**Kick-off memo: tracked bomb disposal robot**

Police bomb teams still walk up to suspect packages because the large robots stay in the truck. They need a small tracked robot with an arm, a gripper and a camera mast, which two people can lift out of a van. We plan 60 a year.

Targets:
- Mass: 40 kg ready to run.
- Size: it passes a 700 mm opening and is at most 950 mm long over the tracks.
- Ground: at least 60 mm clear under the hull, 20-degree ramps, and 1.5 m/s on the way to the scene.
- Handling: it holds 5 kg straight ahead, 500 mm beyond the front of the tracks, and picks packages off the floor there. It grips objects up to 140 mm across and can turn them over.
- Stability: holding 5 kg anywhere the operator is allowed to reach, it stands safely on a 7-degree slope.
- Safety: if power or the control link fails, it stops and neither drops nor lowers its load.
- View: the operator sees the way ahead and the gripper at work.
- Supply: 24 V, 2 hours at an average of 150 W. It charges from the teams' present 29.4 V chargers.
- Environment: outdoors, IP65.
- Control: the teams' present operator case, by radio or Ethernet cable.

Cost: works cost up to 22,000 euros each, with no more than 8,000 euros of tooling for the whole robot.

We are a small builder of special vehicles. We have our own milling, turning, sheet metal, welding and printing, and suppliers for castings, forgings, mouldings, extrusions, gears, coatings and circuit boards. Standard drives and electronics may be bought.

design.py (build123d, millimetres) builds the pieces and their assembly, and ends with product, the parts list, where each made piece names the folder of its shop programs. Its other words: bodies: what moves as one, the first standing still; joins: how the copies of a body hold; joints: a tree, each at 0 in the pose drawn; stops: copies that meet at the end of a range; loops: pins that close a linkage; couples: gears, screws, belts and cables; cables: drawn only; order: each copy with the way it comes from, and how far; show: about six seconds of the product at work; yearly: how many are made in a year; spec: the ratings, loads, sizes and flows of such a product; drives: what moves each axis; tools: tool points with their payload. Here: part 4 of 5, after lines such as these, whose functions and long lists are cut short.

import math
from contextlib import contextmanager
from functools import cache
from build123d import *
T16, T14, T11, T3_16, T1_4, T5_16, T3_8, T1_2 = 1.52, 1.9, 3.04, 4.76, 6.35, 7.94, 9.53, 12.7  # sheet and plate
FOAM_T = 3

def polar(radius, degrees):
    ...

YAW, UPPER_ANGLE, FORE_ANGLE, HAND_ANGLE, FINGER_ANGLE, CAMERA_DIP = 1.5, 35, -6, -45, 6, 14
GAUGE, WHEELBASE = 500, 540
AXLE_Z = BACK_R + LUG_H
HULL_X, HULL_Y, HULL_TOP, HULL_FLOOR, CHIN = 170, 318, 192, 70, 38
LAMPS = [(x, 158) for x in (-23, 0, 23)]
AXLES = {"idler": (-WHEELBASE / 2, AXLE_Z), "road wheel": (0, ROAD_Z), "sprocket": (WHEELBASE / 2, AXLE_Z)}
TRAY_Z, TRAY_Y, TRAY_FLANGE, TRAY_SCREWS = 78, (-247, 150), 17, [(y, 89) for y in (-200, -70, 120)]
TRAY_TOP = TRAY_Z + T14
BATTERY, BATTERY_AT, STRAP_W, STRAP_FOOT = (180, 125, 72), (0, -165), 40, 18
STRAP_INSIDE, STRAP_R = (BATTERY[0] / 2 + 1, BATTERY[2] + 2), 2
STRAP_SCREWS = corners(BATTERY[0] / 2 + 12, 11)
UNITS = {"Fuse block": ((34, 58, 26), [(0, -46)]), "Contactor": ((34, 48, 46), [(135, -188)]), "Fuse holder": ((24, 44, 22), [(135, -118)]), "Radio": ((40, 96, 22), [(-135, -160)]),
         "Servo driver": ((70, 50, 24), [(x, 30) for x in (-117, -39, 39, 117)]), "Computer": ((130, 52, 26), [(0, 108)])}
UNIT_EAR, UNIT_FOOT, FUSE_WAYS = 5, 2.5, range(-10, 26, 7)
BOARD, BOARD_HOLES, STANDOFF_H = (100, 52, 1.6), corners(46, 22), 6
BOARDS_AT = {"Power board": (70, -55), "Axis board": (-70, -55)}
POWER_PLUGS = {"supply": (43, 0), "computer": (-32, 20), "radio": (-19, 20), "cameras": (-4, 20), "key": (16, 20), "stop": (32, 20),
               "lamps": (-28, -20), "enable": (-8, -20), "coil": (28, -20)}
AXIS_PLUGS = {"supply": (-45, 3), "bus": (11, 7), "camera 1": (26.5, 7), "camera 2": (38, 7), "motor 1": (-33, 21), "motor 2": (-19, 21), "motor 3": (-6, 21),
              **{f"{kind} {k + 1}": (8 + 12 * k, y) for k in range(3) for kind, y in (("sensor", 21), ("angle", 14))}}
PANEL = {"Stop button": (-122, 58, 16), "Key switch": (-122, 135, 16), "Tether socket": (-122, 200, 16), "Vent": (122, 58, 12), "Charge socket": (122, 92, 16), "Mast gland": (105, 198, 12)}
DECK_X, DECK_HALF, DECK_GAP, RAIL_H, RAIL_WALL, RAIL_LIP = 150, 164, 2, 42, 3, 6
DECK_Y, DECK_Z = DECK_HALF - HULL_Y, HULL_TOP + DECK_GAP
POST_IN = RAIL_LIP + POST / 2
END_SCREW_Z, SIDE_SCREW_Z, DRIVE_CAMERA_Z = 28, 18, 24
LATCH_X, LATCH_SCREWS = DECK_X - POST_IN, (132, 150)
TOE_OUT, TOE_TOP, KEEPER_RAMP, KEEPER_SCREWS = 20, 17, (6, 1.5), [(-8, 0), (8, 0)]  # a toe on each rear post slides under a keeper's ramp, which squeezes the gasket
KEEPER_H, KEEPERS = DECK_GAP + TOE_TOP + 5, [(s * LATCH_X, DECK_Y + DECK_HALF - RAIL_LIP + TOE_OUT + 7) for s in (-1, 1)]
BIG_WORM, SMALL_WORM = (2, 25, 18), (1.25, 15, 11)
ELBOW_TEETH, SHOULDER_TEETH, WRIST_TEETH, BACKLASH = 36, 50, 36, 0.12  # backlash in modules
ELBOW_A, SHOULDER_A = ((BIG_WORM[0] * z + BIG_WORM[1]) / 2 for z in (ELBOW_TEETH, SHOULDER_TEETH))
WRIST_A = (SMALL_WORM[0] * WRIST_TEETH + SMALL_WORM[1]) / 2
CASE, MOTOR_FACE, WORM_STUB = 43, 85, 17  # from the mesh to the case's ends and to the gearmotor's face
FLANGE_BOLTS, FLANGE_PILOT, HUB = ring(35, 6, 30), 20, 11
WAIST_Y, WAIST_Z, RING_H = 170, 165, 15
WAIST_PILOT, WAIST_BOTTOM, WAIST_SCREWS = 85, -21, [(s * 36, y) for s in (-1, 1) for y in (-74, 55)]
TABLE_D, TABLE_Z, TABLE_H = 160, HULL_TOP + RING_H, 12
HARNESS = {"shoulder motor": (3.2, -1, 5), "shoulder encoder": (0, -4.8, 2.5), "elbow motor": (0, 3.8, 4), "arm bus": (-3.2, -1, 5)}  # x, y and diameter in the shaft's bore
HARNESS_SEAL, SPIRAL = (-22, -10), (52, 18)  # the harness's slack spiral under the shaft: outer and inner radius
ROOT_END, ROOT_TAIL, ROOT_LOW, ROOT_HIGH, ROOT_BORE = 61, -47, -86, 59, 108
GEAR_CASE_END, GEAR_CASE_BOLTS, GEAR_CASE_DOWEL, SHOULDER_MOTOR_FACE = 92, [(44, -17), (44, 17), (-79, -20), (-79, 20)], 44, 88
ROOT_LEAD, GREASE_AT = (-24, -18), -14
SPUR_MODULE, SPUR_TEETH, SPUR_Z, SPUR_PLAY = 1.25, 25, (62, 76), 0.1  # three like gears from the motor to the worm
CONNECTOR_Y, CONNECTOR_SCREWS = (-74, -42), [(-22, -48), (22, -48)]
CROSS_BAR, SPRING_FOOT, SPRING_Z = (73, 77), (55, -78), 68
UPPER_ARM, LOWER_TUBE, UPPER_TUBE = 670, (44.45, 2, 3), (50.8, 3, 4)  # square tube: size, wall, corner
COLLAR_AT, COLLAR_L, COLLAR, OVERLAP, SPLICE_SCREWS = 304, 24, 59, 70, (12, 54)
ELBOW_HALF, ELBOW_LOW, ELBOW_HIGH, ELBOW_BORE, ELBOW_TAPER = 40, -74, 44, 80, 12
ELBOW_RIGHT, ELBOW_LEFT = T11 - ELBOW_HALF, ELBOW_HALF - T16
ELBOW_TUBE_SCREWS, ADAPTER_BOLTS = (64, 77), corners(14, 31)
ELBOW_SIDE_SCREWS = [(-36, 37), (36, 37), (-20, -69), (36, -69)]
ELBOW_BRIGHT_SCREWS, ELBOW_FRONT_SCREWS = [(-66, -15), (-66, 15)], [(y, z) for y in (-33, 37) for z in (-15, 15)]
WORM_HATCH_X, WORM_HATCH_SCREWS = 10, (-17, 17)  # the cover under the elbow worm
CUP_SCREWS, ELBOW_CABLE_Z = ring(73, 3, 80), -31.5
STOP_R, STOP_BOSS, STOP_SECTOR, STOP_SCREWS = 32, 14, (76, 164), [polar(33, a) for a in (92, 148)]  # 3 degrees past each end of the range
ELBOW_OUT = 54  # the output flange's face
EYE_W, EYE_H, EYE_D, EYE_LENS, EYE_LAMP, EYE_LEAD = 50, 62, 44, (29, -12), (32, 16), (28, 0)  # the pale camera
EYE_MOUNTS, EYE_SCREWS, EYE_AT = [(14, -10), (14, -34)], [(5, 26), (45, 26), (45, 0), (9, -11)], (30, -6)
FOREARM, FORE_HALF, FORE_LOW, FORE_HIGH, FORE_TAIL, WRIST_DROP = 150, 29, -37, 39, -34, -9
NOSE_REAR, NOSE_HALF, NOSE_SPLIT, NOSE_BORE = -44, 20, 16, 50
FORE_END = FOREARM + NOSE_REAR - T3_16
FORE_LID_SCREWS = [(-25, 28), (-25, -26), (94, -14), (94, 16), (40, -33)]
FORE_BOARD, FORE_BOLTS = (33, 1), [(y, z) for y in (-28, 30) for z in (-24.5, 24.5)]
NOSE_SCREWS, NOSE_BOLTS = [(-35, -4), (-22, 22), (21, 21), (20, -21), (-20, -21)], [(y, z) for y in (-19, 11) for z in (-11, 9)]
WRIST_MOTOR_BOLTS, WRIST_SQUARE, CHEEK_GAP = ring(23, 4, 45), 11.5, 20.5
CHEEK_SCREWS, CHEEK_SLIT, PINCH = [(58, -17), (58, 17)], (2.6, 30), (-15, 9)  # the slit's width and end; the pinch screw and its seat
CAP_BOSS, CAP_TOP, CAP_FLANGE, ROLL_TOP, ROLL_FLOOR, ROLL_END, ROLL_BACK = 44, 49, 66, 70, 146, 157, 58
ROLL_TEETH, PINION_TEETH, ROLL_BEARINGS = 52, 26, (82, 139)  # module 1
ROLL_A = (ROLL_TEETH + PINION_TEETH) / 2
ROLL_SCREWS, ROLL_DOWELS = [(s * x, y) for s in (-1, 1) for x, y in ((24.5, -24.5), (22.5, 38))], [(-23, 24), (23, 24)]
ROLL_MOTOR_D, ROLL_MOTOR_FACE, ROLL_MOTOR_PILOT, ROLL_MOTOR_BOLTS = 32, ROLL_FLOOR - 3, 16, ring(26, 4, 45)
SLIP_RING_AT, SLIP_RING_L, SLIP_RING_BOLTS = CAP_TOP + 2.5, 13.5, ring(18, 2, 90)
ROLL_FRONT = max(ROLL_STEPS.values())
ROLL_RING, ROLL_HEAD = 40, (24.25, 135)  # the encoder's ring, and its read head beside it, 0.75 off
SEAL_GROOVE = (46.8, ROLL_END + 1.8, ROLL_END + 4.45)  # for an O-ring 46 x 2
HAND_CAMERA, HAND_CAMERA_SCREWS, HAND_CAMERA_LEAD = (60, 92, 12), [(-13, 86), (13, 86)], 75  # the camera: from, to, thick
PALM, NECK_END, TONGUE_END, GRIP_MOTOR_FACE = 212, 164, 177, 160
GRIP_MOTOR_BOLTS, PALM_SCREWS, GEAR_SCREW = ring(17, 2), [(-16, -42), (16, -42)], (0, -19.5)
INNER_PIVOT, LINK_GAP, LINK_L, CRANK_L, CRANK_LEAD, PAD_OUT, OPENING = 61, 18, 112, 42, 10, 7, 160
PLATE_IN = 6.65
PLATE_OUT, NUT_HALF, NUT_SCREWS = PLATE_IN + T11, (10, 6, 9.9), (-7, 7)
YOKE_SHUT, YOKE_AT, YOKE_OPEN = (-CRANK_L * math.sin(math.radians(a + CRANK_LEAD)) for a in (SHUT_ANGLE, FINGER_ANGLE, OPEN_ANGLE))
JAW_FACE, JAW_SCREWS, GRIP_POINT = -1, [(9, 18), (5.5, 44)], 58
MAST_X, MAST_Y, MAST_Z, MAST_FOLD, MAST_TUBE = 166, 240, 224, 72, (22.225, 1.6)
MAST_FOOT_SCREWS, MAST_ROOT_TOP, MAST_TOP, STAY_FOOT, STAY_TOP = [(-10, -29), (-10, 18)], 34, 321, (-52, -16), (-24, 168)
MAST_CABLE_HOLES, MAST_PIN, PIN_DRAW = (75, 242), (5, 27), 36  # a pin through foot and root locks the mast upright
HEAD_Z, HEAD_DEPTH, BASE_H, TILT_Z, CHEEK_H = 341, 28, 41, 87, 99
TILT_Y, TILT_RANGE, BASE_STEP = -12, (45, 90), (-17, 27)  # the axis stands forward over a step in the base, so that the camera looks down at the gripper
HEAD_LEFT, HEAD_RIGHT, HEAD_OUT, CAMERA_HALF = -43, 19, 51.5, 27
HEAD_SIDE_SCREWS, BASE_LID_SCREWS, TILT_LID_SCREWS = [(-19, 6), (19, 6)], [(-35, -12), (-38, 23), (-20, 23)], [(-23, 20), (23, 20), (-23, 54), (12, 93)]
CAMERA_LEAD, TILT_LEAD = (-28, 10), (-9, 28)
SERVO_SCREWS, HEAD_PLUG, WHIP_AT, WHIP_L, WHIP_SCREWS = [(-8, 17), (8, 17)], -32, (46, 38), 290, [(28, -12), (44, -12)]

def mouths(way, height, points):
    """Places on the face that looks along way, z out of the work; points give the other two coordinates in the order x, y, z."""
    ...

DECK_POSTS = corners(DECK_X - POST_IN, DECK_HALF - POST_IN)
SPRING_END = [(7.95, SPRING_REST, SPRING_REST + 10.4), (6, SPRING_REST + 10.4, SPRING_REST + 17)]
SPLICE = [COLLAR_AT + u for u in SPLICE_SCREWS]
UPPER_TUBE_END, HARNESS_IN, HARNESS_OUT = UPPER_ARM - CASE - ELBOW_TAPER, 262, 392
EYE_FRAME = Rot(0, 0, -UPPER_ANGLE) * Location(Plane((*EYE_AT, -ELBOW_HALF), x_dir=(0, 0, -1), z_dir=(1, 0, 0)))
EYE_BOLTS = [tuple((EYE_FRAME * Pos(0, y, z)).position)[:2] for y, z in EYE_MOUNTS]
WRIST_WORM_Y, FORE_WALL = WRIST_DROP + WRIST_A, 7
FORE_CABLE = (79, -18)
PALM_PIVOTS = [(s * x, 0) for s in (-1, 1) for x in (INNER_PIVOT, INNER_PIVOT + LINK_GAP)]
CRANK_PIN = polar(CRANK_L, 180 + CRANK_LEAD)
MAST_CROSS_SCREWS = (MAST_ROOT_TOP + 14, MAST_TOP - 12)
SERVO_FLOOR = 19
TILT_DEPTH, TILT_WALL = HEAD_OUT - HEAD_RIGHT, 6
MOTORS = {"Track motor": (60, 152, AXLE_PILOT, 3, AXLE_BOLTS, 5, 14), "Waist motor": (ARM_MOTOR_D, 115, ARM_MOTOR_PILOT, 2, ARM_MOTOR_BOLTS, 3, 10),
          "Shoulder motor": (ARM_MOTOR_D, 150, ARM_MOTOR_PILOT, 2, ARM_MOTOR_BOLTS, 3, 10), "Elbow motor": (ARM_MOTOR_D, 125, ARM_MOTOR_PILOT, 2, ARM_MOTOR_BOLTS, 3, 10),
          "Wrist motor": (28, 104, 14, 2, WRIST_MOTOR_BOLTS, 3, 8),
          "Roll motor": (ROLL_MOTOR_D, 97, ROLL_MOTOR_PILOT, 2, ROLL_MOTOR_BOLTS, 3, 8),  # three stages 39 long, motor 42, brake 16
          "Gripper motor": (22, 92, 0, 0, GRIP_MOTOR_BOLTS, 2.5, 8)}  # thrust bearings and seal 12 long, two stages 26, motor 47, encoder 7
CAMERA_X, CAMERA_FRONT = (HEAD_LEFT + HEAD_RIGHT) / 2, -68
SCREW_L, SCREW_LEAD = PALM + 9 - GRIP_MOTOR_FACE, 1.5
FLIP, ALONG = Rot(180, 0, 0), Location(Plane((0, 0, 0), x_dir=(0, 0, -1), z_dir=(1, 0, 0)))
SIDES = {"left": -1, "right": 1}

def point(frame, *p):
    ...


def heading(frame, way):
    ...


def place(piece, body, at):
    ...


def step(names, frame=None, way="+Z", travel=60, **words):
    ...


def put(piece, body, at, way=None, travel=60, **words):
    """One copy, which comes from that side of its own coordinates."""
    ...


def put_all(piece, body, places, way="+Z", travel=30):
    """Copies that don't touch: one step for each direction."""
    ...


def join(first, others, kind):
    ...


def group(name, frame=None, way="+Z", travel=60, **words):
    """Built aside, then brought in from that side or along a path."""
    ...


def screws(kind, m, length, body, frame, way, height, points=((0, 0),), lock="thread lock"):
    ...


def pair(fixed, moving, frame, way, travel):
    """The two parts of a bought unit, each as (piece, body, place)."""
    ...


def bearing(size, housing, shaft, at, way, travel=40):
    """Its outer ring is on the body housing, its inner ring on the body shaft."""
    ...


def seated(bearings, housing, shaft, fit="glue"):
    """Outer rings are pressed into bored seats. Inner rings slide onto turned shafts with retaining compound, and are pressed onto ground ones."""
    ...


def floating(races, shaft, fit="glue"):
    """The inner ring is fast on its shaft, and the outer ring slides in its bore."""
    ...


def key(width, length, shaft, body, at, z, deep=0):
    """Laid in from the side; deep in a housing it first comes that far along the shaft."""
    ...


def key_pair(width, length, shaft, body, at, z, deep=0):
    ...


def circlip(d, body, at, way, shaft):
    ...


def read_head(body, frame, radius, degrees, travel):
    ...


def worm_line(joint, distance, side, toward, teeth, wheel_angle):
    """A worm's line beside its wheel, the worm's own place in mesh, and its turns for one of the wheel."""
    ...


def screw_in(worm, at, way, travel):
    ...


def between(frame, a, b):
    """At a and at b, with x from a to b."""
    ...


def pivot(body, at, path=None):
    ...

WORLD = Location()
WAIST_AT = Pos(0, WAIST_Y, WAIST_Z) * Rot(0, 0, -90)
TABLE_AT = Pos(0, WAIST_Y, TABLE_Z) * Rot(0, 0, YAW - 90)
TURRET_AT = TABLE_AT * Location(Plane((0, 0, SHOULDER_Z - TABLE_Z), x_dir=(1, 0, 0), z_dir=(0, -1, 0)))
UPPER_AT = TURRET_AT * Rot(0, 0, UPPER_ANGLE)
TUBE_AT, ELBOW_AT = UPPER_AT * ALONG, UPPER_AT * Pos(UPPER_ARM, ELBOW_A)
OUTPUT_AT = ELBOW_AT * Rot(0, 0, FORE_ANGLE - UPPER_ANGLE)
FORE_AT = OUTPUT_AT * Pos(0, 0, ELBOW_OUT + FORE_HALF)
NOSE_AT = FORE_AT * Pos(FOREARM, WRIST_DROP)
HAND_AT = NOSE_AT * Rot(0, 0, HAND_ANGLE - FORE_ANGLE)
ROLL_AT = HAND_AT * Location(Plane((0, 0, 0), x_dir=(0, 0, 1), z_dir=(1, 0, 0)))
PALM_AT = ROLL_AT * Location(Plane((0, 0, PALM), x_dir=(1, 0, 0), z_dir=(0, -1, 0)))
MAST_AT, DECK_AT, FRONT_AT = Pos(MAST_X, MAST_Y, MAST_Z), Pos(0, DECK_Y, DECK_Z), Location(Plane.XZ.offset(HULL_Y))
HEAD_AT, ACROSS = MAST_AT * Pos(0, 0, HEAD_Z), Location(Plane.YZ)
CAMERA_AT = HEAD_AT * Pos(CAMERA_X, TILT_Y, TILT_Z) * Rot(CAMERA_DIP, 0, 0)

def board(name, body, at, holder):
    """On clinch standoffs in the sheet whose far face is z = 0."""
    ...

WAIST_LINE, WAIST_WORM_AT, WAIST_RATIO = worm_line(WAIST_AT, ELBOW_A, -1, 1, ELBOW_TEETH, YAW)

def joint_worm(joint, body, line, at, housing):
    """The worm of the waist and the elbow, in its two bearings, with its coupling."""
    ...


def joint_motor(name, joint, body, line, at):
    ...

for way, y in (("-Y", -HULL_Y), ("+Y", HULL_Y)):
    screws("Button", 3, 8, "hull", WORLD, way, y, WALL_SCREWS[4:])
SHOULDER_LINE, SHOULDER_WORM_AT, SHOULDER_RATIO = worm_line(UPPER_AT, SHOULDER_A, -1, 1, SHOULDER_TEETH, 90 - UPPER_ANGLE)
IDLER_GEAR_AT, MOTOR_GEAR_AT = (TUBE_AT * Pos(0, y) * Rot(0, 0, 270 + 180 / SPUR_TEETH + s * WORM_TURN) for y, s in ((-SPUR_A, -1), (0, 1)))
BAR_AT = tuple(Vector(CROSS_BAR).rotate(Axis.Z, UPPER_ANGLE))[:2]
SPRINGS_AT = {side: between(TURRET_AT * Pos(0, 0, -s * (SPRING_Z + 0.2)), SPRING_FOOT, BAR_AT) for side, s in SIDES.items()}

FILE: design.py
for side, s in SIDES.items():
    low, high = SPRINGS_AT[side]
    way = "+Z" if s < 0 else "-Z"
    pair(("Gas spring", f"{side} spring", low), ("Gas spring rod", f"{side} spring rod", high), low, way, 25)
    for body, at in (("turret", SPRING_FOOT), ("upper arm", BAR_AT)):
        put("Dome nut", body, TURRET_AT * mouths(way, -s * SPRING_END[1][1], [at])[0], "+Z", 12)

# ---------------------------------------------------------------- elbow
ELBOW_LINE, ELBOW_WORM_AT, ELBOW_RATIO = worm_line(ELBOW_AT, ELBOW_A, -1, -1, ELBOW_TEETH, FORE_ANGLE - UPPER_ANGLE)
EYE_PLACE = ELBOW_AT * EYE_FRAME
put("Tube plug", "upper arm", TUBE_AT, "+Z", 80)

with group("elbow", TUBE_AT, "+Z", 90):
    housing = put("Elbow housing", "upper arm", ELBOW_AT)
    races = [bearing("6005", "upper arm", "forearm", ELBOW_AT * Pos(0, 0, HUB), "+Z")]
    join(put("Shaft seal", "upper arm", ELBOW_AT * Pos(0, 0, ELBOW_LEFT - 7), "+Z", 15), housing, "press")
    shaft = put("Elbow shaft", "forearm", OUTPUT_AT, "+Z", 80)
    seated(races, housing, shaft)
    key_pair(8, 20, 25, "forearm", OUTPUT_AT, 0, deep=55)
    put("Elbow lid", "upper arm", ELBOW_AT, "+Z", 25)
    screws("Button", 4, 8, "upper arm", ELBOW_AT, "+Z", ELBOW_HALF, ELBOW_SIDE_SCREWS)
    put("Elbow stop", "upper arm", ELBOW_AT * Pos(0, 0, ELBOW_HALF), "+Z", 25)
    screws("Button", 5, 16, "upper arm", ELBOW_AT, "+Z", ELBOW_HALF + T5_16, STOP_SCREWS)
    put("Joint wheel", "forearm", OUTPUT_AT, "-Z", 60)
    with group("bearing cup", ELBOW_AT, "-Z", 40):
        cup = put("Bearing cup", "upper arm", ELBOW_AT)
        seated([bearing("6005", "upper arm", "forearm", ELBOW_AT * Pos(0, 0, -HUB - 12), "-Z")], cup, shaft)
        read_head("upper arm", ELBOW_AT * Pos(0, 0, -HUB - 12) * FLIP, 27.5, -90, 25)
    circlip(25, "forearm", OUTPUT_AT * Pos(0, 0, -HUB - 13.2), "-Z", shaft)
    join(put("Encoder ring", "forearm", OUTPUT_AT * Pos(0, 0, -27.6), "-Z", 20), shaft, "glue")
    with group("elbow cover", ELBOW_AT, "-Z", 20):
        put("Elbow cover", "upper arm", ELBOW_AT)
        with group("elbow camera", ELBOW_AT, "-Z", 20):
            eye = put("Camera housing", "upper arm", EYE_PLACE)
            for name, at in (("Elbow camera", EYE_LENS), ("Elbow lamp", EYE_LAMP)):
                join(put(name, "upper arm", EYE_PLACE * Pos(*at, -6), "-Z", 50), eye, "glue")
            join(put("Camera back", "upper arm", EYE_PLACE, "-Z", 10), put("Small grommet", "upper arm", EYE_PLACE * mouths("-Z", -EYE_D - T16, [EYE_LEAD])[0], "+Z", 10), "press")
            screws("Button", 3, 8, "upper arm", EYE_PLACE, "-Z", -EYE_D - T16, EYE_SCREWS)
        screws("Countersunk", 3, 8, "upper arm", ELBOW_AT, "+Z", ELBOW_RIGHT, EYE_BOLTS)
    screws("Button", 4, 10, "upper arm", ELBOW_AT, "-Z", -ELBOW_HALF, ELBOW_SIDE_SCREWS)
    screws("Countersunk", 3, 8, "upper arm", ELBOW_AT, "-Z", -ELBOW_HALF, CUP_SCREWS)
    joint_worm("elbow", "upper arm", ELBOW_LINE, ELBOW_WORM_AT, housing)
    put("Elbow front", "upper arm", ELBOW_AT * ALONG, "+Z", 15)
    screws("Bright", 4, 12, "upper arm", ELBOW_AT, "+X", CASE + T3_16, ELBOW_BRIGHT_SCREWS)
    screws("Countersunk", 4, 12, "upper arm", ELBOW_AT, "+X", CASE + T3_16, ELBOW_FRONT_SCREWS)
    put("Elbow hatch", "upper arm", ELBOW_AT * mouths("-Y", ELBOW_LOW, [(WORM_HATCH_X, 0)])[0], "+Z", 15)
    screws("Bright", 3, 8, "upper arm", ELBOW_AT, "-Y", ELBOW_LOW - T16, [(WORM_HATCH_X, z) for z in WORM_HATCH_SCREWS])
    with group("elbow motor", ELBOW_LINE, "+Z", 50):
        put("Elbow adapter", "upper arm", ELBOW_LINE * Pos(0, 0, CASE) * Rot(0, 0, 90))
        joint_motor("Elbow motor", "elbow", "upper arm", ELBOW_LINE, ELBOW_WORM_AT)
    screws("Cap", 5, 16, "upper arm", ELBOW_LINE, "+Z", CASE + 5, ADAPTER_BOLTS)
    tube = put("Upper tube", "upper arm", TUBE_AT, "-Z", 170)
    FACES = [(way, 1 if way[0] == "+" else -1) for way in ("+X", "-X", "+Y", "-Y")]
    for way, s in FACES:
        screws("Button", 4, 10, "upper arm", TUBE_AT, way, s * UPPER_TUBE[0] / 2, [(0, UPPER_ARM - t) for t in ELBOW_TUBE_SCREWS])
    put("Tube collar", "upper arm", TUBE_AT, "-Z", 40)
    join(put("Grommet", "upper arm", TUBE_AT * mouths("+Y", UPPER_TUBE[0] / 2, [(0, HARNESS_OUT)])[0], "+Z", 10), tube, "press")
for way, s in FACES:
    screws("Button", 5, 16, "upper arm", TUBE_AT, way, s * COLLAR / 2, [(0, SPLICE[0])])
    screws("Button", 5, 12, "upper arm", TUBE_AT, way, s * UPPER_TUBE[0] / 2, [(0, SPLICE[1])])

# ---------------------------------------------------------------- forearm and wrist
WRIST_LINE, WRIST_WORM_AT, WRIST_RATIO = worm_line(NOSE_AT, WRIST_A, 1, -1, WRIST_TEETH, HAND_ANGLE - FORE_ANGLE)
PLATE_AT = FORE_AT * Pos(FORE_END, 0) * ALONG
with group("forearm", FORE_AT, "+Z", 25):
    forearm = put("Forearm", "forearm", FORE_AT)
    join(forearm, put("Cable bush", "forearm", FORE_AT * mouths("-Z", -FORE_HALF, [FORE_CABLE])[0], "+Z", 15), "press")
screws("Cap", 5, 14, "forearm", FORE_AT, "+Z", FORE_WALL - FORE_HALF, FLANGE_BOLTS)
with group("wrist drive", FORE_AT, "+X", 90):
    housing = put("Wrist housing", "forearm", NOSE_AT)
    races = [bearing("6802", "forearm", "wrist", NOSE_AT * Pos(0, 0, -18), "+Z")]
    read_head("forearm", NOSE_AT * Pos(0, 0, -12), 19.5, 180, 35)
    worm_races = [bearing("798", "forearm", "wrist worm", WRIST_LINE * Pos(0, 0, -21), "+Z", 75)]
    with group("wrist shaft", NOSE_AT, "+Z", 60):
        shaft = put("Wrist shaft", "wrist", HAND_AT)
        key(5, 25, 15, "wrist", HAND_AT, 0)
        wheel = put("Wrist wheel", "wrist", HAND_AT, "+Z", 50)
        join(put("Wrist encoder ring", "wrist", HAND_AT * Pos(0, 0, -11), "-Z", 25), wheel, "glue")
    with group("wrist cover", NOSE_AT, "+Z", 25):
        cover = put("Wrist cover", "forearm", NOSE_AT)
        races.append(bearing("6802", "forearm", "wrist", NOSE_AT * Pos(0, 0, 13), "-Z", 15))
    seated(races[:1], housing, shaft)
    seated(races[1:], cover, shaft)
    screws("Countersunk", 3, 8, "forearm", NOSE_AT, "+Z", NOSE_HALF, NOSE_SCREWS)
    worm = put("Wrist worm", "wrist worm", WRIST_WORM_AT)
    screw_in(SMALL_WORM, WRIST_WORM_AT, "+Z", 75)
    worm_races.append(bearing("71800", "forearm", "wrist worm", WRIST_LINE * Pos(0, 0, -NOSE_REAR - 5), "+Z", 15))
    seated(worm_races, housing, worm)
    with group("wrist motor", WRIST_LINE, "+Z", 20):
        put("Wrist motor plate", "forearm", PLATE_AT)
        face = Pos(0, 0, T3_16 - NOSE_REAR) * FLIP
        pair(("Wrist motor", "forearm", WRIST_LINE * face), ("Wrist motor shaft", "wrist worm", WRIST_WORM_AT * face), WRIST_LINE, "+Z", 20)
        screws("Countersunk", 3, 10, "forearm", WRIST_LINE, "-Z", -NOSE_REAR, WRIST_MOTOR_BOLTS)
    screws("Countersunk", 4, 12, "forearm", NOSE_AT, "-X", NOSE_REAR - T3_16, NOSE_BOLTS)
screws("Button", 4, 12, "forearm", FORE_AT, "+X", FORE_END + T3_16, FORE_BOLTS)
FORE_BOARD_AT = FORE_AT * Pos(*FORE_BOARD, FORE_HALF + T16) * FLIP
with group("forearm lid", FORE_AT, "+Z", 25):
    board("Axis board", "forearm", FORE_BOARD_AT, put("Forearm lid", "forearm", FORE_AT))
screws("Button", 3, 8, "forearm", FORE_AT, "+Z", FORE_HALF + T16, FORE_LID_SCREWS)
for at in (HAND_AT, HAND_AT * FLIP):
    put("Wrist spacer", "wrist", at * Pos(0, 0, 18), "+Z", 15)
    put("Wrist cheek", "wrist", at * Pos(0, 0, CHEEK_GAP), "+Z", 15)
PINION_AT = ROLL_AT * Pos(0, ROLL_A)
with group("roll unit", ROLL_AT, "+Z", 40):
    housing = put("Roll housing", "wrist", ROLL_AT)
    races = [bearing("6806", "wrist", "hand", ROLL_AT * Pos(0, 0, z), way) for z, way in zip(ROLL_BEARINGS, ("-Z", "+Z"))]
    join(housing, put_all("Roll dowel", "wrist", [ROLL_AT * Pos(*at, ROLL_END - 6) for at in ROLL_DOWELS], "+Z", 15), "press")
    face = PINION_AT * Pos(0, 0, ROLL_MOTOR_FACE)
    pair(("Roll motor", "wrist", face), ("Roll motor shaft", "roll motor", face), face, "-Z", 100)
    screws("Countersunk", 3, 8, "wrist", PINION_AT, "+Z", ROLL_FLOOR, ROLL_MOTOR_BOLTS)
    join(pinion := put("Roll pinion", "roll motor", PINION_AT, "+Z", 20), "Roll motor shaft-1", "glue")  # keyed, with retaining compound
    floating(bearing("6702", "wrist", "roll motor", PINION_AT * Pos(0, 0, ROLL_END), "+Z", 15), pinion)
    with group("gripper spindle", ROLL_AT, "+Z", 105):
        spindle = put("Gripper spindle", "hand", ROLL_AT)
        put("Roll seal", "hand", ROLL_AT * Pos(0, 0, sum(SEAL_GROOVE[1:]) / 2), "-Z", 90)
        key(3, 8, 30, "hand", ROLL_AT, ROLL_FLOOR + 4.5)
        put("Roll gear", "hand", ROLL_AT, "-Z", 85)
        face = ROLL_AT * Pos(0, 0, GRIP_MOTOR_FACE)
        pair(("Gripper motor", "hand", face), ("Gripper motor shaft", "lead screw", face), face, "-Z", 155)
        screws("Cap", 2.5, 12, "hand", ROLL_AT, "+Z", TONGUE_END - 10, GRIP_MOTOR_BOLTS)
    seated(races, housing, spindle)
    circlip(30, "hand", ROLL_AT * Pos(0, 0, ROLL_BEARINGS[0] - 1.5), "-Z", spindle)
    join(put("Roll encoder ring", "hand", ROLL_AT * Pos(0, 0, ROLL_BEARINGS[0] - 4.5), "-Z", 20), spindle, "glue")
    read_head("wrist", ROLL_AT * Pos(0, 0, ROLL_BEARINGS[0]) * FLIP, ROLL_HEAD[0], -ROLL_HEAD[1], 45)
    put("Roll cover", "wrist", ROLL_AT, "+Z", 100)
    screws("Countersunk", 3, 12, "wrist", ROLL_AT, "+Z", ROLL_END + T1_4, ROLL_SCREWS)
    with group("roll cap", ROLL_AT, "-Z", 30):
        put("Roll cap", "wrist", ROLL_AT)
        face = ROLL_AT * Pos(0, 0, SLIP_RING_AT)
        pair(("Slip ring", "wrist", face), ("Slip ring rotor", "hand", face), face, "+Z", 25)
        screws("Countersunk", 3, 6, "wrist", ROLL_AT, "-Z", CAP_TOP, SLIP_RING_BOLTS)
    join("Slip ring rotor-1", "Gripper motor-1", "glue")  # a bead of silicone takes the rotor round with the motor
    screws("Countersunk", 3, 10, "wrist", ROLL_AT, "-Z", CAP_FLANGE, ROLL_SCREWS)
    put("Hand camera", "wrist", ROLL_AT, "-Y", 15)
    screws("Bright", 3, 12, "wrist", ROLL_AT, "-Y", 5 - ROLL_FRONT - HAND_CAMERA[2], HAND_CAMERA_SCREWS)
for k, (at, closure) in enumerate(((HAND_AT, "Blanking plug"), (HAND_AT * FLIP, "Cable bush")), 1):
    screws("Cap", 4, 20, "wrist", at, "+Y", PINCH[1], [(PINCH[0], CHEEK_GAP + T5_16 / 2)])
    join(f"Wrist cheek-{k}", "Wrist shaft-1", "clamp")
    screws("Cap", 4, 12, "wrist", at, "+Z", CHEEK_GAP + T5_16 - 3, CHEEK_SCREWS)
    join(f"Wrist cheek-{k}", put(closure, "wrist", at * Pos(CHEEK_SCREWS[0][0], 0, CHEEK_GAP + T5_16), "+Z", 20), "press")

# ---------------------------------------------------------------- gripper
HANDS = {"left": PALM_AT, "right": PALM_AT * Rot(0, 180, 0)}
KNUCKLE = tuple(Vector(INNER_PIVOT, 0) + Vector(polar(LINK_L, 90 + FINGER_ANGLE)))[:2]
YOKE_PLACE = PALM_AT * Pos(0, YOKE_AT)
put("Yoke nut", "yoke", YOKE_PLACE, "+Y", 35)
for s, way in ((-1, "-Z"), (1, "+Z")):
    put("Palm plate", "hand", PALM_AT * Pos(0, 0, s * (PLATE_IN + T11 / 2)), way, 20)
    screws("Bright", 4, 8, "hand", PALM_AT, way, s * PLATE_OUT, PALM_SCREWS)
    for side, at in HANDS.items() if s < 0 else ():
        crank_at = at * Pos(INNER_PIVOT, 0) * Rot(0, 0, FINGER_ANGLE)
        with group(f"{side} crank", PALM_AT, "+Z", 25):
            join(put("Finger crank", f"{side} crank", crank_at), put("Crank pin", f"{side} crank", crank_at * Pos(*CRANK_PIN, -12), "+Z", 25), "press")
        put("Finger link", f"{side} link", at * Pos(INNER_PIVOT + LINK_GAP, 0) * Rot(0, 0, FINGER_ANGLE), "+Y", 30)
screws("Bright", 4, 16, "hand", ROLL_AT, "+Z", NECK_END, [GEAR_SCREW])  # draws the roll gear against the spindle's flange
for p in PALM_PIVOTS:
    pivot("hand", PALM_AT * Pos(*p) * Rot(0, 0, -90))
for s, way in ((-1, "-Z"), (1, "+Z")):
    put("Yoke", "yoke", YOKE_PLACE * Pos(0, 0, s * (NUT_HALF[2] + T14 / 2)), way, 10)
    screws("Bright", 3, 8, "yoke", YOKE_PLACE, way, s * (NUT_HALF[2] + T14), [(x, 0) for x in NUT_SCREWS])
for (side, at), s in zip(HANDS.items(), (1, -1)):
    finger_at, body = at * Pos(*KNUCKLE), f"{side} finger"
    with group(body, finger_at, "+Y", 30):
        join(put("Finger jaw", body, finger_at), put("Finger pad", body, finger_at, "-X", 10), "glue")
        for z, way in ((-1, "-Z"), (1, "+Z")):
            put("Finger plate", body, finger_at * Pos(0, 0, z * (PLATE_IN + T11 / 2)), way, 10)
            screws("Button", 3, 8, body, finger_at, way, z * PLATE_OUT, JAW_SCREWS)
    for x in (0, LINK_GAP):
        pivot(body, PALM_AT * Pos(s * (KNUCKLE[0] + x), KNUCKLE[1]) * Rot(0, 0, 90))
TOOL_AT = PALM_AT * Pos(0, KNUCKLE[1] + GRIP_POINT)

# ---------------------------------------------------------------- mast
with group("mast", WORLD, "+Z", 50):
    put("Mast root", "mast", MAST_AT)
    tube = put("Mast tube", "mast", MAST_AT, "+Z", 40)
    put("Stay lug", "mast", MAST_AT * Pos(0, 0, STAY_TOP[1]), "+Z", 180)
    join(tube, put_all("Mast grommet", "mast", [MAST_AT * at for at in mouths("+Y", MAST_TUBE[0] / 2 - 0.4, [(0, z) for z in MAST_CABLE_HOLES])], "+Z", 10), "press")
    with group("mast head", WORLD, "+Z", 40):
        base = put("Head base", "head", HEAD_AT)
        races = [bearing("6801", "head", "mast", HEAD_AT * Pos(0, 0, z), way) for z, way in ((0, "-Z"), (7, "+Z"))]
        neck = put("Mast neck", "mast", MAST_AT, "-Z", 30)
        seated(races, base, neck)
        circlip(12, "mast", HEAD_AT * Pos(0, 0, 12), "+Z", neck)
        face = HEAD_AT * Pos(0, 0, SERVO_FLOOR)
        pair(("Head servo", "head", face), ("Head servo shaft", "mast", face * FLIP), face, "+Z", 35)
        screws("Cap", 3, 25, "head", face, "+Z", 18, SERVO_SCREWS)
        put("Head plug", "head", HEAD_AT * Pos(HEAD_PLUG, 0) * FLIP, "+Z", 15)
        join(put("Head lid", "head", HEAD_AT, "+Z", 10), put("Small grommet", "head", HEAD_AT * Pos(*CAMERA_LEAD, BASE_H + T16), "+Z", 10), "press")
        screws("Button", 3, 8, "head", HEAD_AT, "+Z", BASE_H + T16, BASE_LID_SCREWS)
        TILT_AT, CHEEK_AT = HEAD_AT * Pos(HEAD_RIGHT, 0) * ACROSS, HEAD_AT * Pos(HEAD_LEFT, 0) * ACROSS
        put("Tilt housing", "head", TILT_AT, "+Z", 15)
        screws("Cap", 4, 12, "head", TILT_AT, "+Z", 6, HEAD_SIDE_SCREWS)
        with group("zoom camera", HEAD_AT, "-X", 20):
            pair(("Zoom camera", "camera", CAMERA_AT), ("Zoom lens", "camera", CAMERA_AT * mouths("-Y", CAMERA_FRONT, [(0, 0)])[0]), None, None, 0)
            join(put("Tilt seal", "camera", CAMERA_AT * mouths("+X", CAMERA_HALF, [(0, 0)])[0], "+Z", 15), "Zoom camera-1", "press")
        with group("head cheek", CHEEK_AT, "-Z", 20):
            cheek = put("Head cheek", "head", CHEEK_AT)
            seated([bearing("686", "head", "camera", CHEEK_AT * Pos(TILT_Y, TILT_Z, -5), "+Z", 15)], cheek, "Zoom camera-1")
        screws("Cap", 4, 12, "head", CHEEK_AT, "-Z", 4.5 - T3_8, HEAD_SIDE_SCREWS)
        face = TILT_AT * Pos(TILT_Y, TILT_Z, TILT_WALL) * Rot(0, 0, 180)
        pair(("Head servo", "head", face), ("Head servo shaft", "camera", face * Rot(0, 0, CAMERA_DIP) * FLIP), face, "+Z", 35)
        screws("Cap", 3, 25, "head", face, "+Z", 18, SERVO_SCREWS)
        put("Tilt lid", "head", TILT_AT, "+Z", 10)
        screws("Button", 3, 8, "head", TILT_AT, "+Z", TILT_DEPTH + T16, TILT_LID_SCREWS)
        put("Antenna bracket", "head", HEAD_AT, "+X", 50)
        screws("Button", 3, 8, "head", HEAD_AT, "-Z", -T11, WHIP_SCREWS)
        put("Antenna socket", "head", HEAD_AT * Pos(*WHIP_AT, -T11), "-Z", 15)
        put("Whip antenna", "head", HEAD_AT * Pos(*WHIP_AT), "+Z", 15)
    for way, s in (("+X", 1), ("-X", -1)):
        screws("Button", 4, 8, "mast", MAST_AT, way, s * MAST_TUBE[0] / 2, [(0, z) for z in MAST_CROSS_SCREWS])
        screws("Button", 4, 8, "mast", MAST_AT, way, s * 16, [(0, STAY_TOP[1])])
# The knob is turned by hand, and its collar squeezes the root against the foot's far wall; it stands tight with the hull
put("Clamp knob", "hull", MAST_AT * mouths("-X", -10.7, [(0, 0)])[0], path=[[-36, 0, 0], [0, 200, 0]])
PIN_AT = MAST_AT * mouths("-X", -17, [MAST_PIN])[0]
put("Mast pin", "mast pin", PIN_AT, "+Z", 42)
STAY_AT = between(MAST_AT * ACROSS, STAY_TOP, STAY_FOOT)
pair(("Mast stay", "stay", STAY_AT[0]), ("Mast stay rod", "stay rod", STAY_AT[1]), WORLD, "-Y", 25)
pivot("mast", MAST_AT * ACROSS * Pos(*STAY_TOP) * Rot(0, 180, 0) * Rot(0, 0, 90))
pivot("hull", MAST_AT * ACROSS * Pos(*STAY_FOOT) * Rot(0, 180, 0) * Rot(0, 0, -90), path=[[-30, 0, 0], [0, 0, 15], [0, -250, 0]])

# ---------------------------------------------------------------- battery and deck
BATTERY_PLACE = Pos(*BATTERY_AT, TRAY_TOP)
put("Battery", "hull", BATTERY_PLACE, "+Z", 130)
with group("battery strap", WORLD, "+Z", 130):
    join(put("Battery strap", "hull", BATTERY_PLACE), put("Battery pad", "hull", BATTERY_PLACE * Pos(0, 0, STRAP_INSIDE[1] - FOAM_T), "-Z", 80), "glue")
screws("Button", 4, 6, "hull", BATTERY_PLACE, "+Z", T16, STRAP_SCREWS)
put_all("Deck keeper", "hull", [Pos(*p, HULL_TOP) for p in KEEPERS], "+Z", 30)
screws("Cap", 4, 30, "hull", WORLD, "+Z", HULL_TOP + KEEPER_H, [(x + dx, y) for x, y in KEEPERS for dx, _ in KEEPER_SCREWS])
# The latches' levers swing open, and the deck then draws forward from its keepers and lifts off; all stand shut with the hull
RAILS = [DECK_AT * Rot(0, 0, a) * Pos(0, half - RAIL_LIP) for a, half in ((180, DECK_HALF), (0, DECK_HALF), (90, DECK_X), (-90, DECK_X))]
with group("deck", path=[[0, -15, 0], [0, 0, 30]]):
    put("Deck top", "hull", DECK_AT * Pos(0, 0, RAIL_H))
    put_all("Deck post", "hull", [DECK_AT * Pos(*p) for p in DECK_POSTS], "-Z")
    screws("Bright", 4, 8, "hull", DECK_AT, "+Z", RAIL_H + T16, DECK_POSTS)
    with group("front rail", RAILS[0], "+Y", 30):
        rails = [put("Front rail", "hull", RAILS[0])]
        put("Drive camera", "hull", RAILS[0], "+Y", 30)
        screws("Button", 3, 8, "hull", RAILS[0], "-Y", 0, [(x, DRIVE_CAMERA_Z) for x in (-11.5, 11.5)])
    put_all("Latch hook", "hull", [FRONT_AT * Pos(s * LATCH_X, 0) for s in (-1, 1)])
    screws("Bright", 4, 12, "hull", FRONT_AT, "+Z", 0, [(s * LATCH_X, DECK_Z + END_SCREW_Z) for s in (-1, 1)])
    for name, at, half, z in (("Rear rail", RAILS[1], DECK_X, END_SCREW_Z), ("Side rail", RAILS[2], DECK_HALF, SIDE_SCREW_Z), ("Side rail", RAILS[3], DECK_HALF, SIDE_SCREW_Z)):
        rails.append(put(name, "hull", at, "+Y", 15))
        toes = put_all("Deck toe", "hull", [at * Pos(s * LATCH_X, 0) for s in (-1, 1)], "+Y", 15) if name == "Rear rail" else ()
        screws("Bright", 4, 12 if toes else 10, "hull", at, "+Y", RAIL_LIP if toes else RAIL_WALL, [(s * (half - POST_IN), z) for s in (-1, 1)])
    join(put("Deck gasket", "hull", DECK_AT * Pos(0, 0, -FOAM_T), "-Z", 10), rails, "glue")
step([place("Toggle latch", "hull", FRONT_AT * Pos(s * LATCH_X, 0)) for s in (-1, 1)], path=[[0, 0, 3], [0, -30, 0]])
screws("Cap", 4, 8, "hull", FRONT_AT, "+Z", 2.5, [(s * LATCH_X, y) for s in (-1, 1) for y in LATCH_SCREWS])
put("Dummy charge", "charge", TOOL_AT, "+Z", 120)


# ================================================================ axes
def axis(name, on, moves, frame, way="+Z", travel=None, kind="hinge", **words):
    return {"name": name, "type": kind, "on": on, "moves": moves, "at": point(frame), "axis": heading(frame, way), **({"range": list(travel)} if travel else {}), **words}


def loop(first, second, frame, **words):
    return {"between": [first, second], "at": point(frame), "axis": heading(frame, "+Z"), **words}


JOINTS = [
    axis("waist", "hull", "turret", WAIST_AT, travel=(-170 - YAW, 170 - YAW)),
    axis("waist worm", "hull", "waist worm", WAIST_LINE),
    axis("shoulder", "turret", "upper arm", TURRET_AT, travel=(-5 - UPPER_ANGLE, 175 - UPPER_ANGLE)),
    axis("shoulder worm", "upper arm", "shoulder worm", SHOULDER_LINE),
    axis("idler gear", "upper arm", "idler gear", IDLER_GEAR_AT * Pos(0, 0, sum(SPUR_Z) / 2)),
    axis("shoulder motor", "upper arm", "shoulder motor", MOTOR_GEAR_AT * Pos(0, 0, sum(SPUR_Z) / 2)),
    axis("elbow", "upper arm", "forearm", ELBOW_AT, travel=(-180 + UPPER_ANGLE - FORE_ANGLE, 60 + UPPER_ANGLE - FORE_ANGLE)),
    axis("elbow worm", "upper arm", "elbow worm", ELBOW_LINE),
    axis("wrist pitch", "forearm", "wrist", NOSE_AT, travel=(-100 + FORE_ANGLE - HAND_ANGLE, 100 + FORE_ANGLE - HAND_ANGLE)),
    axis("wrist worm", "forearm", "wrist worm", WRIST_LINE),
    axis("wrist roll", "wrist", "hand", ROLL_AT * Pos(0, 0, ROLL_FLOOR)),
    axis("roll motor", "wrist", "roll motor", PINION_AT * Pos(0, 0, ROLL_FLOOR)),
    axis("gripper", "hand", "yoke", YOKE_PLACE, "+Y", (YOKE_SHUT - YOKE_AT, YOKE_OPEN - YOKE_AT), "slide", after={"charge": 120}),
    axis("lead screw", "hand", "lead screw", ROLL_AT * Pos(0, 0, GRIP_MOTOR_FACE)),
    axis("charge", "hand", "charge", TOOL_AT, "+Z", (0, 120), "slide", comes_out=True, holds_by=["Finger pad-1", "Dummy charge-1"]),
    axis("mast fold", "hull", "mast", MAST_AT, "+X", (0, MAST_FOLD), holds_by=["Clamp knob-1", "Mast root-1"], after={"mast pin": PIN_DRAW}),
    axis("mast pin", "hull", "mast pin", PIN_AT, "+Z", (0, PIN_DRAW), "slide", comes_out=True),
    axis("stay", "mast", "stay", STAY_AT[0]),
    axis("stay rod", "stay", "stay rod", STAY_AT[1], "+X", kind="slide"),
    axis("pan", "mast", "head", HEAD_AT, travel=(-180, 180)),
    axis("tilt", "head", "camera", CAMERA_AT, "-X", (CAMERA_DIP - TILT_RANGE[0], CAMERA_DIP + TILT_RANGE[1]))]
LOOPS = [loop("stay rod", "hull", STAY_AT[1])]
COUPLES = [
    {"follows": "waist worm", "drive": "waist", "ratio": WAIST_RATIO, "between": ["Joint worm-1", "Joint wheel-1"]},
    {"follows": "shoulder worm", "drive": "shoulder", "ratio": -SHOULDER_RATIO, "between": ["Shoulder worm-1", "Shoulder wheel-1"]},
    {"follows": "idler gear", "drive": "shoulder worm", "ratio": -1, "between": ["Idler gear-1", "Shoulder gear-1"]},
    {"follows": "shoulder motor", "drive": "idler gear", "ratio": -1, "between": ["Shoulder pinion-1", "Idler gear-1"]},
    {"follows": "elbow worm", "drive": "elbow", "ratio": ELBOW_RATIO, "between": ["Joint worm-2", "Joint wheel-2"]},
    {"follows": "wrist worm", "drive": "wrist pitch", "ratio": WRIST_RATIO, "between": ["Wrist worm-1", "Wrist wheel-1"]},
    {"follows": "roll motor", "drive": "wrist roll", "ratio": -ROLL_TEETH / PINION_TEETH, "between": ["Roll pinion-1", "Roll gear-1"]},
    {"follows": "lead screw", "drive": "gripper", "ratio": -360 / SCREW_LEAD, "between": ["Gripper motor shaft-1", "Yoke nut-1"]}]
DRIVES = [{"joint": joint, "by": [f"{motor}-{k}", f"{motor} shaft-{k}"], "rated": rated, "peak": peak, "speed": speed, "brake": True} for joint, motor, k, rated, peak, speed in [
    ("left track", "Track motor", 1, 14, 30, 900), ("right track", "Track motor", 2, 14, 30, 900), ("waist", "Waist motor", 1, 40, 70, 20), ("shoulder", "Shoulder motor", 1, 150, 220, 10),
    ("elbow", "Elbow motor", 1, 70, 110, 15), ("wrist pitch", "Wrist motor", 1, 24, 34, 20), ("wrist roll", "Roll motor", 1, 10, 14, 45), ("gripper", "Gripper motor", 1, 1100, 1500, 3.6),
    ("pan", "Head servo", 1, 1, 1.5, 45), ("tilt", "Head servo", 2, 1, 1.5, 30)]]
for k, (side, s) in enumerate(SIDES.items(), 1):
    for wheel in AXLES:
        name = f"{side} track" if wheel == "sprocket" else f"{side} {wheel}"
        JOINTS.append(axis(name, "hull", f"{side} {wheel}", Pos(s * GAUGE / 2, *AXLES[wheel]), "+X"))
        if wheel != "sprocket":
            COUPLES.append({"follows": name, "drive": f"{side} track", "between": [f"{wheel.capitalize()}-{k}", f"Sprocket-{k}"], "belt": f"Track belt-{k}"})
    low, high = SPRINGS_AT[side]
    at, crank = HANDS[side], f"{side} crank"
    JOINTS += [axis(f"{side} spring", "turret", f"{side} spring", low), axis(f"{side} spring rod", f"{side} spring", f"{side} spring rod", high, "+X", kind="slide"),
               axis(crank, "hand", crank, at * Pos(INNER_PIVOT, 0)), axis(f"{side} link", "hand", f"{side} link", at * Pos(INNER_PIVOT + LINK_GAP, 0)),
               axis(f"{side} finger", crank, f"{side} finger", at * Pos(*KNUCKLE))]
    LOOPS += [loop(f"{side} spring rod", "upper arm", high), loop(f"{side} link", f"{side} finger", at * Pos(*KNUCKLE) * Pos(LINK_GAP, 0)),
              loop("yoke", crank, at * Pos(INNER_PIVOT, 0) * Rot(0, 0, FINGER_ANGLE) * Pos(*CRANK_PIN), type="slot", along=heading(at, "+X"))]


# ================================================================ wiring, inside
CABLES = []


def via(body, frame, *points):
    return [(body, Vector(point(frame, *p))) for p in points]


def cable(d, *runs, finish="black rubber"):
    """A lead through these runs of points; at each point it follows the shorter of its two spans most."""
    stops = [stop for run in runs for stop in run]
    spans = [b - a for (_, a), (_, b) in zip(stops, stops[1:])]
    ways = [(u / u.length ** 2 + v / v.length ** 2).normalized() for u, v in zip([spans[0], *spans], [*spans, spans[-1]])]
    CABLES.append({"d": d, "finish": finish, "through": [[body, [round(v, 2) for v in p], [round(v, 3) for v in way]] for (body, p), way in zip(stops, ways)]})


def inside(*points):
    return via("hull", WORLD, *points)


def terminal(name, dx=0, rise=14, k=0):
    """Up from the terminals of a unit on the tray."""
    (_, d, h), places = UNITS[name]
    return inside(*[(places[k][0] + dx, places[k][1] + 8 - d / 2, TRAY_TOP + h + z) for z in (0, rise)])


def plug(name, rise=22, board="Power board", dx=0, dy=0):
    """Up from a plug on a board: one of the two on the tray, or the one in the forearm."""
    x, y = (POWER_PLUGS if board == "Power board" else AXIS_PLUGS)[name]
    body, frame = ("forearm", FORE_BOARD_AT) if board == "forearm" else ("hull", Pos(*BOARDS_AT[board], TRAY_Z))
    return via(body, frame, *[(x + dx, y + dy, STANDOFF_H + BOARD[2] + z) for z in (0, rise)])


def panel(name, depth, dx=0):
    return inside(*[(PANEL[name][0] + dx, PANEL[name][1], HULL_TOP - depth - z) for z in (0, 10)])


def fuse_way(k, s, rise=16):
    """Up from a way of the fuse block, on its left or right side."""
    (_, _, h), [(x, y)] = UNITS["Fuse block"]
    return inside(*[(x + s * 11, y + FUSE_WAYS[k], TRAY_TOP + h - 7 + z) for z in (0, rise)])


def through_waist(lead, across, height, lift=0):
    """Two slack turns of a flat spiral, which winds and unwinds as the waist turns; then up the shaft's bore and its seal, along the turntable's groove and into the arm connector."""
    (x, y, _), z = HARNESS[lead], TABLE_H - 5 + lift
    spiral = [(*polar(SPIRAL[0] + (SPIRAL[1] - SPIRAL[0]) * k / 12, 270 - 60 * k), height - WAIST_Z) for k in range(13)]
    return (via("hull", WAIST_AT, (60, -SPIRAL[0] - 2, height + 8 - WAIST_Z), *spiral, (x - 11, y - 5, height + 5 - WAIST_Z), (x, y, WAIST_BOTTOM - 7), (x, y, WAIST_BOTTOM))
            + via("turret", TABLE_AT, *[(x, y, h) for h in HARNESS_SEAL], (0.8 * across, y / 3 + 4, z - 3.5), (across, 17, z), (across, 36, z), (across, 47, z + 5), (across, 51, z + 17))
            + via("turret", TURRET_AT, (across, CONNECTOR_Y[0], -46 + lift)))


def into_tube(x, z, out):
    """From the arm connector, the service loop round the shoulder, and in through the lower tube's grommet."""
    return (via("turret", TURRET_AT, (4 - out, CONNECTOR_Y[1], -46), (-6 - out, -30 - out / 4, -46), (-34 - out, -10, -45), (-40, 55 + out, -40 + x))
            + via("upper arm", TUBE_AT, (30 + x, 106 + out, 70), (14 + x, 70 + out, 165), (x, 52, HARNESS_IN + z - 14), (x, 30, HARNESS_IN + z), (x, 19, HARNESS_IN + z)))

def through_elbow(x, y, z=-33):
    return via("upper arm", ELBOW_AT, (x - 14, y, z), (x - 4, y, z + 4), (x, y, z + 15)) + via("forearm", ELBOW_AT, (x, y, 30), (x, y, ELBOW_OUT + 10))


def round_wrist(a, b):
    """From the forearm's side in a slack bow over the wrist pitch axis, and in through the right cheek."""
    x, y, w = FORE_CABLE[0] + a, FORE_CABLE[1] + b, CHEEK_SCREWS[0][0] + a
    return (via("forearm", FORE_AT, (x, y, -16), (x, y, -30), (x + 6, y + 6, -38 + a), (x + 30, y + 32, -38 + a), (FOREARM, y + 40, -38 + a))
            + via("wrist", HAND_AT, (w - 26, b + 24, -38 + a), (w - 6, b + 6, -38 + a), (w, b, -29), (w, b, -15)))


def battery_pole(dx):
    return inside(*[(BATTERY_AT[0] + 42 + dx, BATTERY_AT[1] + BATTERY[1] / 2 - 14, TRAY_TOP + BATTERY[2] + z) for z in (8, 14)])


MAST_WAY = lambda dx: inside(*[(PANEL["Mast gland"][0] + dx, PANEL["Mast gland"][1], HULL_TOP + z) for z in (-22, -8, 22, 34)])
# Supply rails. The main leads are single cores of 6 mm2. The charge socket and the power board have a red core to the fuse holder and a black one
#   to the fuse block's return bar, which is the battery's minus; each other lead is a twin or multi-core cable with its return.
#   24 V (29.4 charged), 40 A: battery, main fuse, contactor, fuse block. Each of the block's ways guards its own lead:
#     20 A on 2.5 mm2 to each track's servo driver; 10 A on 1 mm2 to the shoulder's and the elbow's; 7.5 A on 0.75 mm2 to the hull's axis board,
#     and on 0.5 mm2 to the arm bus. The drivers run their motors' Hall encoders and brakes, and the shoulder's absolute encoder.
#   Each axis board limits its first channel to 2.8 A and the other two to 1.5 A, measures the three currents, and sets lower limits on command.
#     In the hull: waist motor with brake and both encoders; on the mast lead (14 cores) the pan and tilt servos (0.3 A), their encoders,
#     and the zoom camera's 12 V, video, and the RS-485 pair that works its zoom and focus.
#     In the forearm, on the arm bus (24 V, 12 V, RS-485, two video lines): wrist pitch motor with brake and encoder; roll motor with brake; gripper motor and encoder
#     through the 2 A slip ring, whose current sets the grip (1.1 A for 1100 N); the absolute encoders of elbow, wrist pitch and roll; elbow camera with lamp; hand camera.
#   24 V, 3 A on 0.5 mm2: fuse, key switch, power board, return bar. It feeds the three lamps, and the contactor's coil through the stop button and the computer's
#     enable line, so that the stop button or a lost link cuts all drives and lets the brakes fall in.
#   12 V, 2 A twice: the power board's converters, one for computer and radio, one for the cameras and the axis boards' 5 V, so that these keep count through a stop.
#     On the power board each lead has a plug of its own series or pin count; only computer and radio, on one rail and poled alike, share theirs.
#   29.4 V, 7.5 A on 0.75 mm2: charge socket, fuse, battery, return bar; the battery stays in the robot to be charged.
#   Through the hollow elbow shaft the leads run as loose PTFE strands in a braid, which take its twist.
cable(5.5, battery_pole(6), inside((68, -116, 182), (112, -124, 160)), terminal("Fuse holder", -5, 30)[::-1], finish="red rubber")
cable(5.5, terminal("Fuse holder", 5, 30), inside((142, -165, 164)), terminal("Contactor", 9, 16)[::-1], finish="red rubber")
cable(5.5, terminal("Contactor", 0, 18), inside((122, -180, 164), (108, -110, 146), (50, -88, 142)), terminal("Fuse block", 7, 16)[::-1], finish="red rubber")
cable(5.5, battery_pole(-6), inside((24, -100, 182), (0, -76, 160)), terminal("Fuse block", -7, 22)[::-1])
cable(2.2, terminal("Fuse holder", 0, 10), inside((130, -95, 126)), plug("supply", dy=-2)[::-1], finish="red rubber")
cable(2.2, plug("supply", dy=2), inside((90, -62, 122), (24, -76, 120)), terminal("Fuse block", 0, 10)[::-1])
cable(2.5, panel("Charge socket", 20, 3), inside((134, 50, 150), (150, -40, 140), (146, -112, 130)), terminal("Fuse holder", 1, 12)[::-1], finish="red rubber")
cable(2.5, panel("Charge socket", 20, -3), inside((106, 50, 146), (40, -34, 128), (-2, -52, 126)), terminal("Fuse block", -11.5, 10)[::-1])
cable(2.5, plug("coil"), inside((108, -100, 130), (112, -180, 148)), terminal("Contactor", -11, 10)[::-1])
for k, (way, s, d, over) in enumerate([(3, -1, 8, (-52, -12, 146)), (5, -1, 5.5, (-13, -4, 134)), (4, 1, 5.5, (36, -8, 138)), (2, 1, 8, (76, -14, 150))]):
    cable(d, fuse_way(way, s), inside(over), terminal("Servo driver", 24, 16, k)[::-1], finish="red rubber")
    cable(2.5, terminal("Computer", 12 * k - 18, 10), inside((UNITS["Servo driver"][1][k][0] * 0.7, 48, 122)), terminal("Servo driver", 0, 10, k)[::-1], finish="grey rubber")
cable(4.5, fuse_way(1, -1), inside((-36, -56, 132), (-92, -56, 130)), plug("supply", board="Axis board")[::-1], finish="red rubber")
cable(2.5, terminal("Computer", -54, 10), inside((-85, 50, 126), (-76, -22, 126)), plug("bus", board="Axis board")[::-1], finish="grey rubber")
cable(3, plug("computer"), inside((34, 30, 130)), terminal("Computer", 32, 10)[::-1])
cable(2, plug("enable"), inside((62, -40, 134), (50, 40, 134)), terminal("Computer", 42, 10)[::-1], finish="grey rubber")
cable(3, plug("radio"), inside((0, -70, 130), (-105, -92, 130), (-120, -170, 128)), terminal("Radio", 10, 10)[::-1])
cable(3, terminal("Computer", -46, 14), inside((-70, 45, 134), (-132, -40, 136), (-134, -160, 134)), terminal("Radio", 0, 12)[::-1], finish="grey rubber")
cable(3, plug("stop"), inside((70, 0, 128), (-90, 48, 134)), panel("Stop button", 34)[::-1])
cable(3, plug("key"), inside((60, 20, 132), (-20, 70, 130), (-98, 120, 132)), panel("Key switch", 34)[::-1])
cable(4, terminal("Computer", -58, 14), inside((-80, 125, 126), (-112, 180, 136)), panel("Tether socket", 20)[::-1])
for x, z in LAMPS:
    cable(2, plug("lamps", dx=x / 10), inside((70, -88, 124 + x / 10), (102, -104, 120 + x / 10), (104, -226, 124 + x / 10), (60 + x, -262, 146), (x, 30 - HULL_Y, z), (x, 16 - HULL_Y, z)))
# The drive camera's lead, the arm bus and the mast lead fork to their plugs; the drive camera's has a plug at its fork, so that the deck comes away; these forks are drawn as points
CAMERA_FORK, ARM_FORK, MAST_FORK = inside((56, -48, 160)), inside((40, 52, 130)), inside((-20, 0, 134))
for fork, dx, over in ((CAMERA_FORK, 0, (58, 20, 146)), (ARM_FORK, -2, (48, 74, 130))):
    cable(2, plug("cameras", dx=2 * dx), fork)
    cable(2, terminal("Computer", 54 + 2 * dx, 10), inside(over), fork, finish="grey rubber")
cable(2, plug("cameras", dx=4), inside((0, -50, 136)), plug("bus", board="Axis board", dx=4)[::-1])
cable(4, fuse_way(0, 1), inside((24, -30, 140)), ARM_FORK, finish="red rubber")
for name in ("motor 2", "angle 2", "motor 3", "angle 3", "camera 1"):
    cable(2, plug(name, board="Axis board"), MAST_FORK)
cable(3, CAMERA_FORK, inside((30, -100, 205), (0, -250, DECK_Z + DRIVE_CAMERA_Z), (0, RAIL_LIP + 16 - HULL_Y, DECK_Z + DRIVE_CAMERA_Z)))
for k, s in ((0, -1), (3, 1)):
    cable(9, terminal("Servo driver", -26, 18, k), inside((s * 140, 50, 134), (s * 140, 160, 112), (s * 75, 200, 118), (s * 42, 222, AXLE_Z - 6), (s * 40, WHEELBASE / 2 - 29.5, AXLE_Z)))
cable(2, plug("sensor 1", board="Axis board"), inside((-64, -50, 140), (-56, -46, WAIST_Z - 8), (-ELBOW_A, WAIST_Y - MOTOR_FACE - MOTORS["Waist motor"][1], WAIST_Z - 6)))
cable(4, plug("motor 1", board="Axis board"), inside((-88, -56, 142), (-58, -54, WAIST_Z - 2), (-ELBOW_A, WAIST_Y - MOTOR_FACE - MOTORS["Waist motor"][1], WAIST_Z)))
cable(2.5, plug("angle 1", board="Axis board"), inside((-60, 10, 132), (20, 120, 130)), via("hull", WAIST_AT, (8, 27.5, WAIST_BOTTOM - 14), (0, 27.5, WAIST_BOTTOM - 4.5)))
cable(5, terminal("Servo driver", -26, 16, 1), inside((-60, 50, 132)), through_waist("shoulder motor", 4, 118, -1))
cable(5, into_tube(3, -3, 0), via("upper arm", TUBE_AT, (3, 5, HARNESS_IN - 14), (3, 0, SHOULDER_MOTOR_FACE + MOTORS["Shoulder motor"][1])))
cable(2.5, terminal("Servo driver", -16, 12, 1), inside((-52, 52, 126)), through_waist("shoulder encoder", 0, 104, -2.5))
cable(2.5, via("turret", TURRET_AT, (-11, CONNECTOR_Y[1], -43), (-22, -33, -43), (-70, 20, -42), (-76, 52, -32)),
      via("upper arm", UPPER_AT, *[(ROOT_LEAD[0], ROOT_HIGH + y, ROOT_LEAD[1]) for y in (10, 0, -16)], (-21, 36, -14), (-15, 34, -9.5), (-8.8, 33, -9.5)))
cable(4, terminal("Servo driver", -26, 16, 2), inside((-10, 50, 132)), through_waist("elbow motor", 0, 108, 2.5))
cable(4, into_tube(-3.5, 1, 5),
      via("upper arm", TUBE_AT, (-4, 3, HARNESS_IN + 14), (-4, 0, COLLAR_AT), (-4, 0, COLLAR_AT + OVERLAP), (0, 0, UPPER_ARM - MOTOR_FACE - MOTORS["Elbow motor"][1])))
cable(5, ARM_FORK, inside((-20, 72, 134)), through_waist("arm bus", -4, 113, -1))
cable(5, into_tube(1.5, 3, 10),
      via("upper arm", TUBE_AT, (3, 3, HARNESS_IN + 20), (3, 0, COLLAR_AT), (3, 0, COLLAR_AT + 58), (0, 7, HARNESS_OUT - 7), (0, 24, HARNESS_OUT), (8, 42, HARNESS_OUT + 12),
          (26, 46, HARNESS_OUT + 50), (33, ELBOW_A, UPPER_ARM - 90)),
      via("upper arm", ELBOW_AT, (-CASE, -1.8, ELBOW_CABLE_Z), (-30, -1.8, ELBOW_CABLE_Z - 1)), through_elbow(2, -2))
cable(2.5, via("upper arm", EYE_PLACE, (*EYE_LENS, -30), (28, -4, -36), (*EYE_LEAD, 2 - EYE_D), (*EYE_LEAD, -EYE_D - 4), (22, 8, -EYE_D - 22), (2, -22, -EYE_D - 46)),
      via("upper arm", ELBOW_AT, (-CASE - 8, 2.6, ELBOW_CABLE_Z), (-30, 2.6, ELBOW_CABLE_Z - 1)), through_elbow(2, 2.6), via("forearm", FORE_AT, (24, -2, -8)), plug("camera 1", 16, "forearm")[::-1])
for name in ("supply", "bus"):  # the arm bus forks to its two plugs
    cable(3, through_elbow(2, -2)[-1:], plug(name, 16, "forearm")[::-1])
cable(1.5, via("upper arm", EYE_PLACE, (*EYE_LAMP, -22), (31, 12, -32), (30, 2, -35), (EYE_LENS[0], EYE_LENS[1] + 6, -30)))
cable(2, via("upper arm", ELBOW_AT, (0, 27.5, -27.5), (-6, 24, -33), (-20, 10, -33)), through_elbow(-3, 1), via("forearm", FORE_AT, (24, -10, -8)), plug("angle 3", 16, "forearm")[::-1])
for d, name, z in ((3, "motor 1", 2), (2, "sensor 1", -3)):
    cable(d, plug(name, 12, "forearm"), via("forearm", FORE_AT, (-8, -8, z), (-16, 10, z), (FORE_END - MOTORS["Wrist motor"][1], WRIST_WORM_Y, z)))
cable(2, plug("angle 1", 10, "forearm"), via("forearm", FORE_AT, (52, -11, -2), (FORE_END - 20, WRIST_DROP, -7)), via("forearm", NOSE_AT, (NOSE_REAR, 0, -7), (-28, 0, -7), (-23, 0, -8)))
cable(2.5, plug("motor 2", 10, "forearm"), round_wrist(1.3, -1.3), via("wrist", ROLL_AT, (-10, 8, 59), (-7, 16, 60), (-5, ROLL_A - 14.7, 60)))
cable(2.5, plug("motor 3", 10, "forearm"), round_wrist(-1.3, -1.3), via("wrist", ROLL_AT, (-6.25, 0, 58)))
cable(1.5, plug("sensor 3", 10, "forearm"), round_wrist(-1.3, -1.3)[:1])
cable(2, plug("angle 2", 10, "forearm"), round_wrist(-1.3, 1.3), via("wrist", ROLL_AT, (-9.5, 5, 62), (-9.5, 10, 67), (-13, 14, 73), (*polar(*ROLL_HEAD), ROLL_BEARINGS[0] - 4.5)))
cable(2.5, plug("camera 2", 12, "forearm"), round_wrist(1.3, 1.3), via("wrist", ROLL_AT, (-9, -5, 62), (-6, -12, 67), (-1, -17, 72.5), (0, -26, HAND_CAMERA_LEAD), (0, -ROLL_FRONT, HAND_CAMERA_LEAD)))
cable(1.2, via("hand", ROLL_AT, (4, 0, 66), (7, 0, 66.5), (7.5, 0, GRIP_MOTOR_FACE - MOTORS["Gripper motor"][1])))
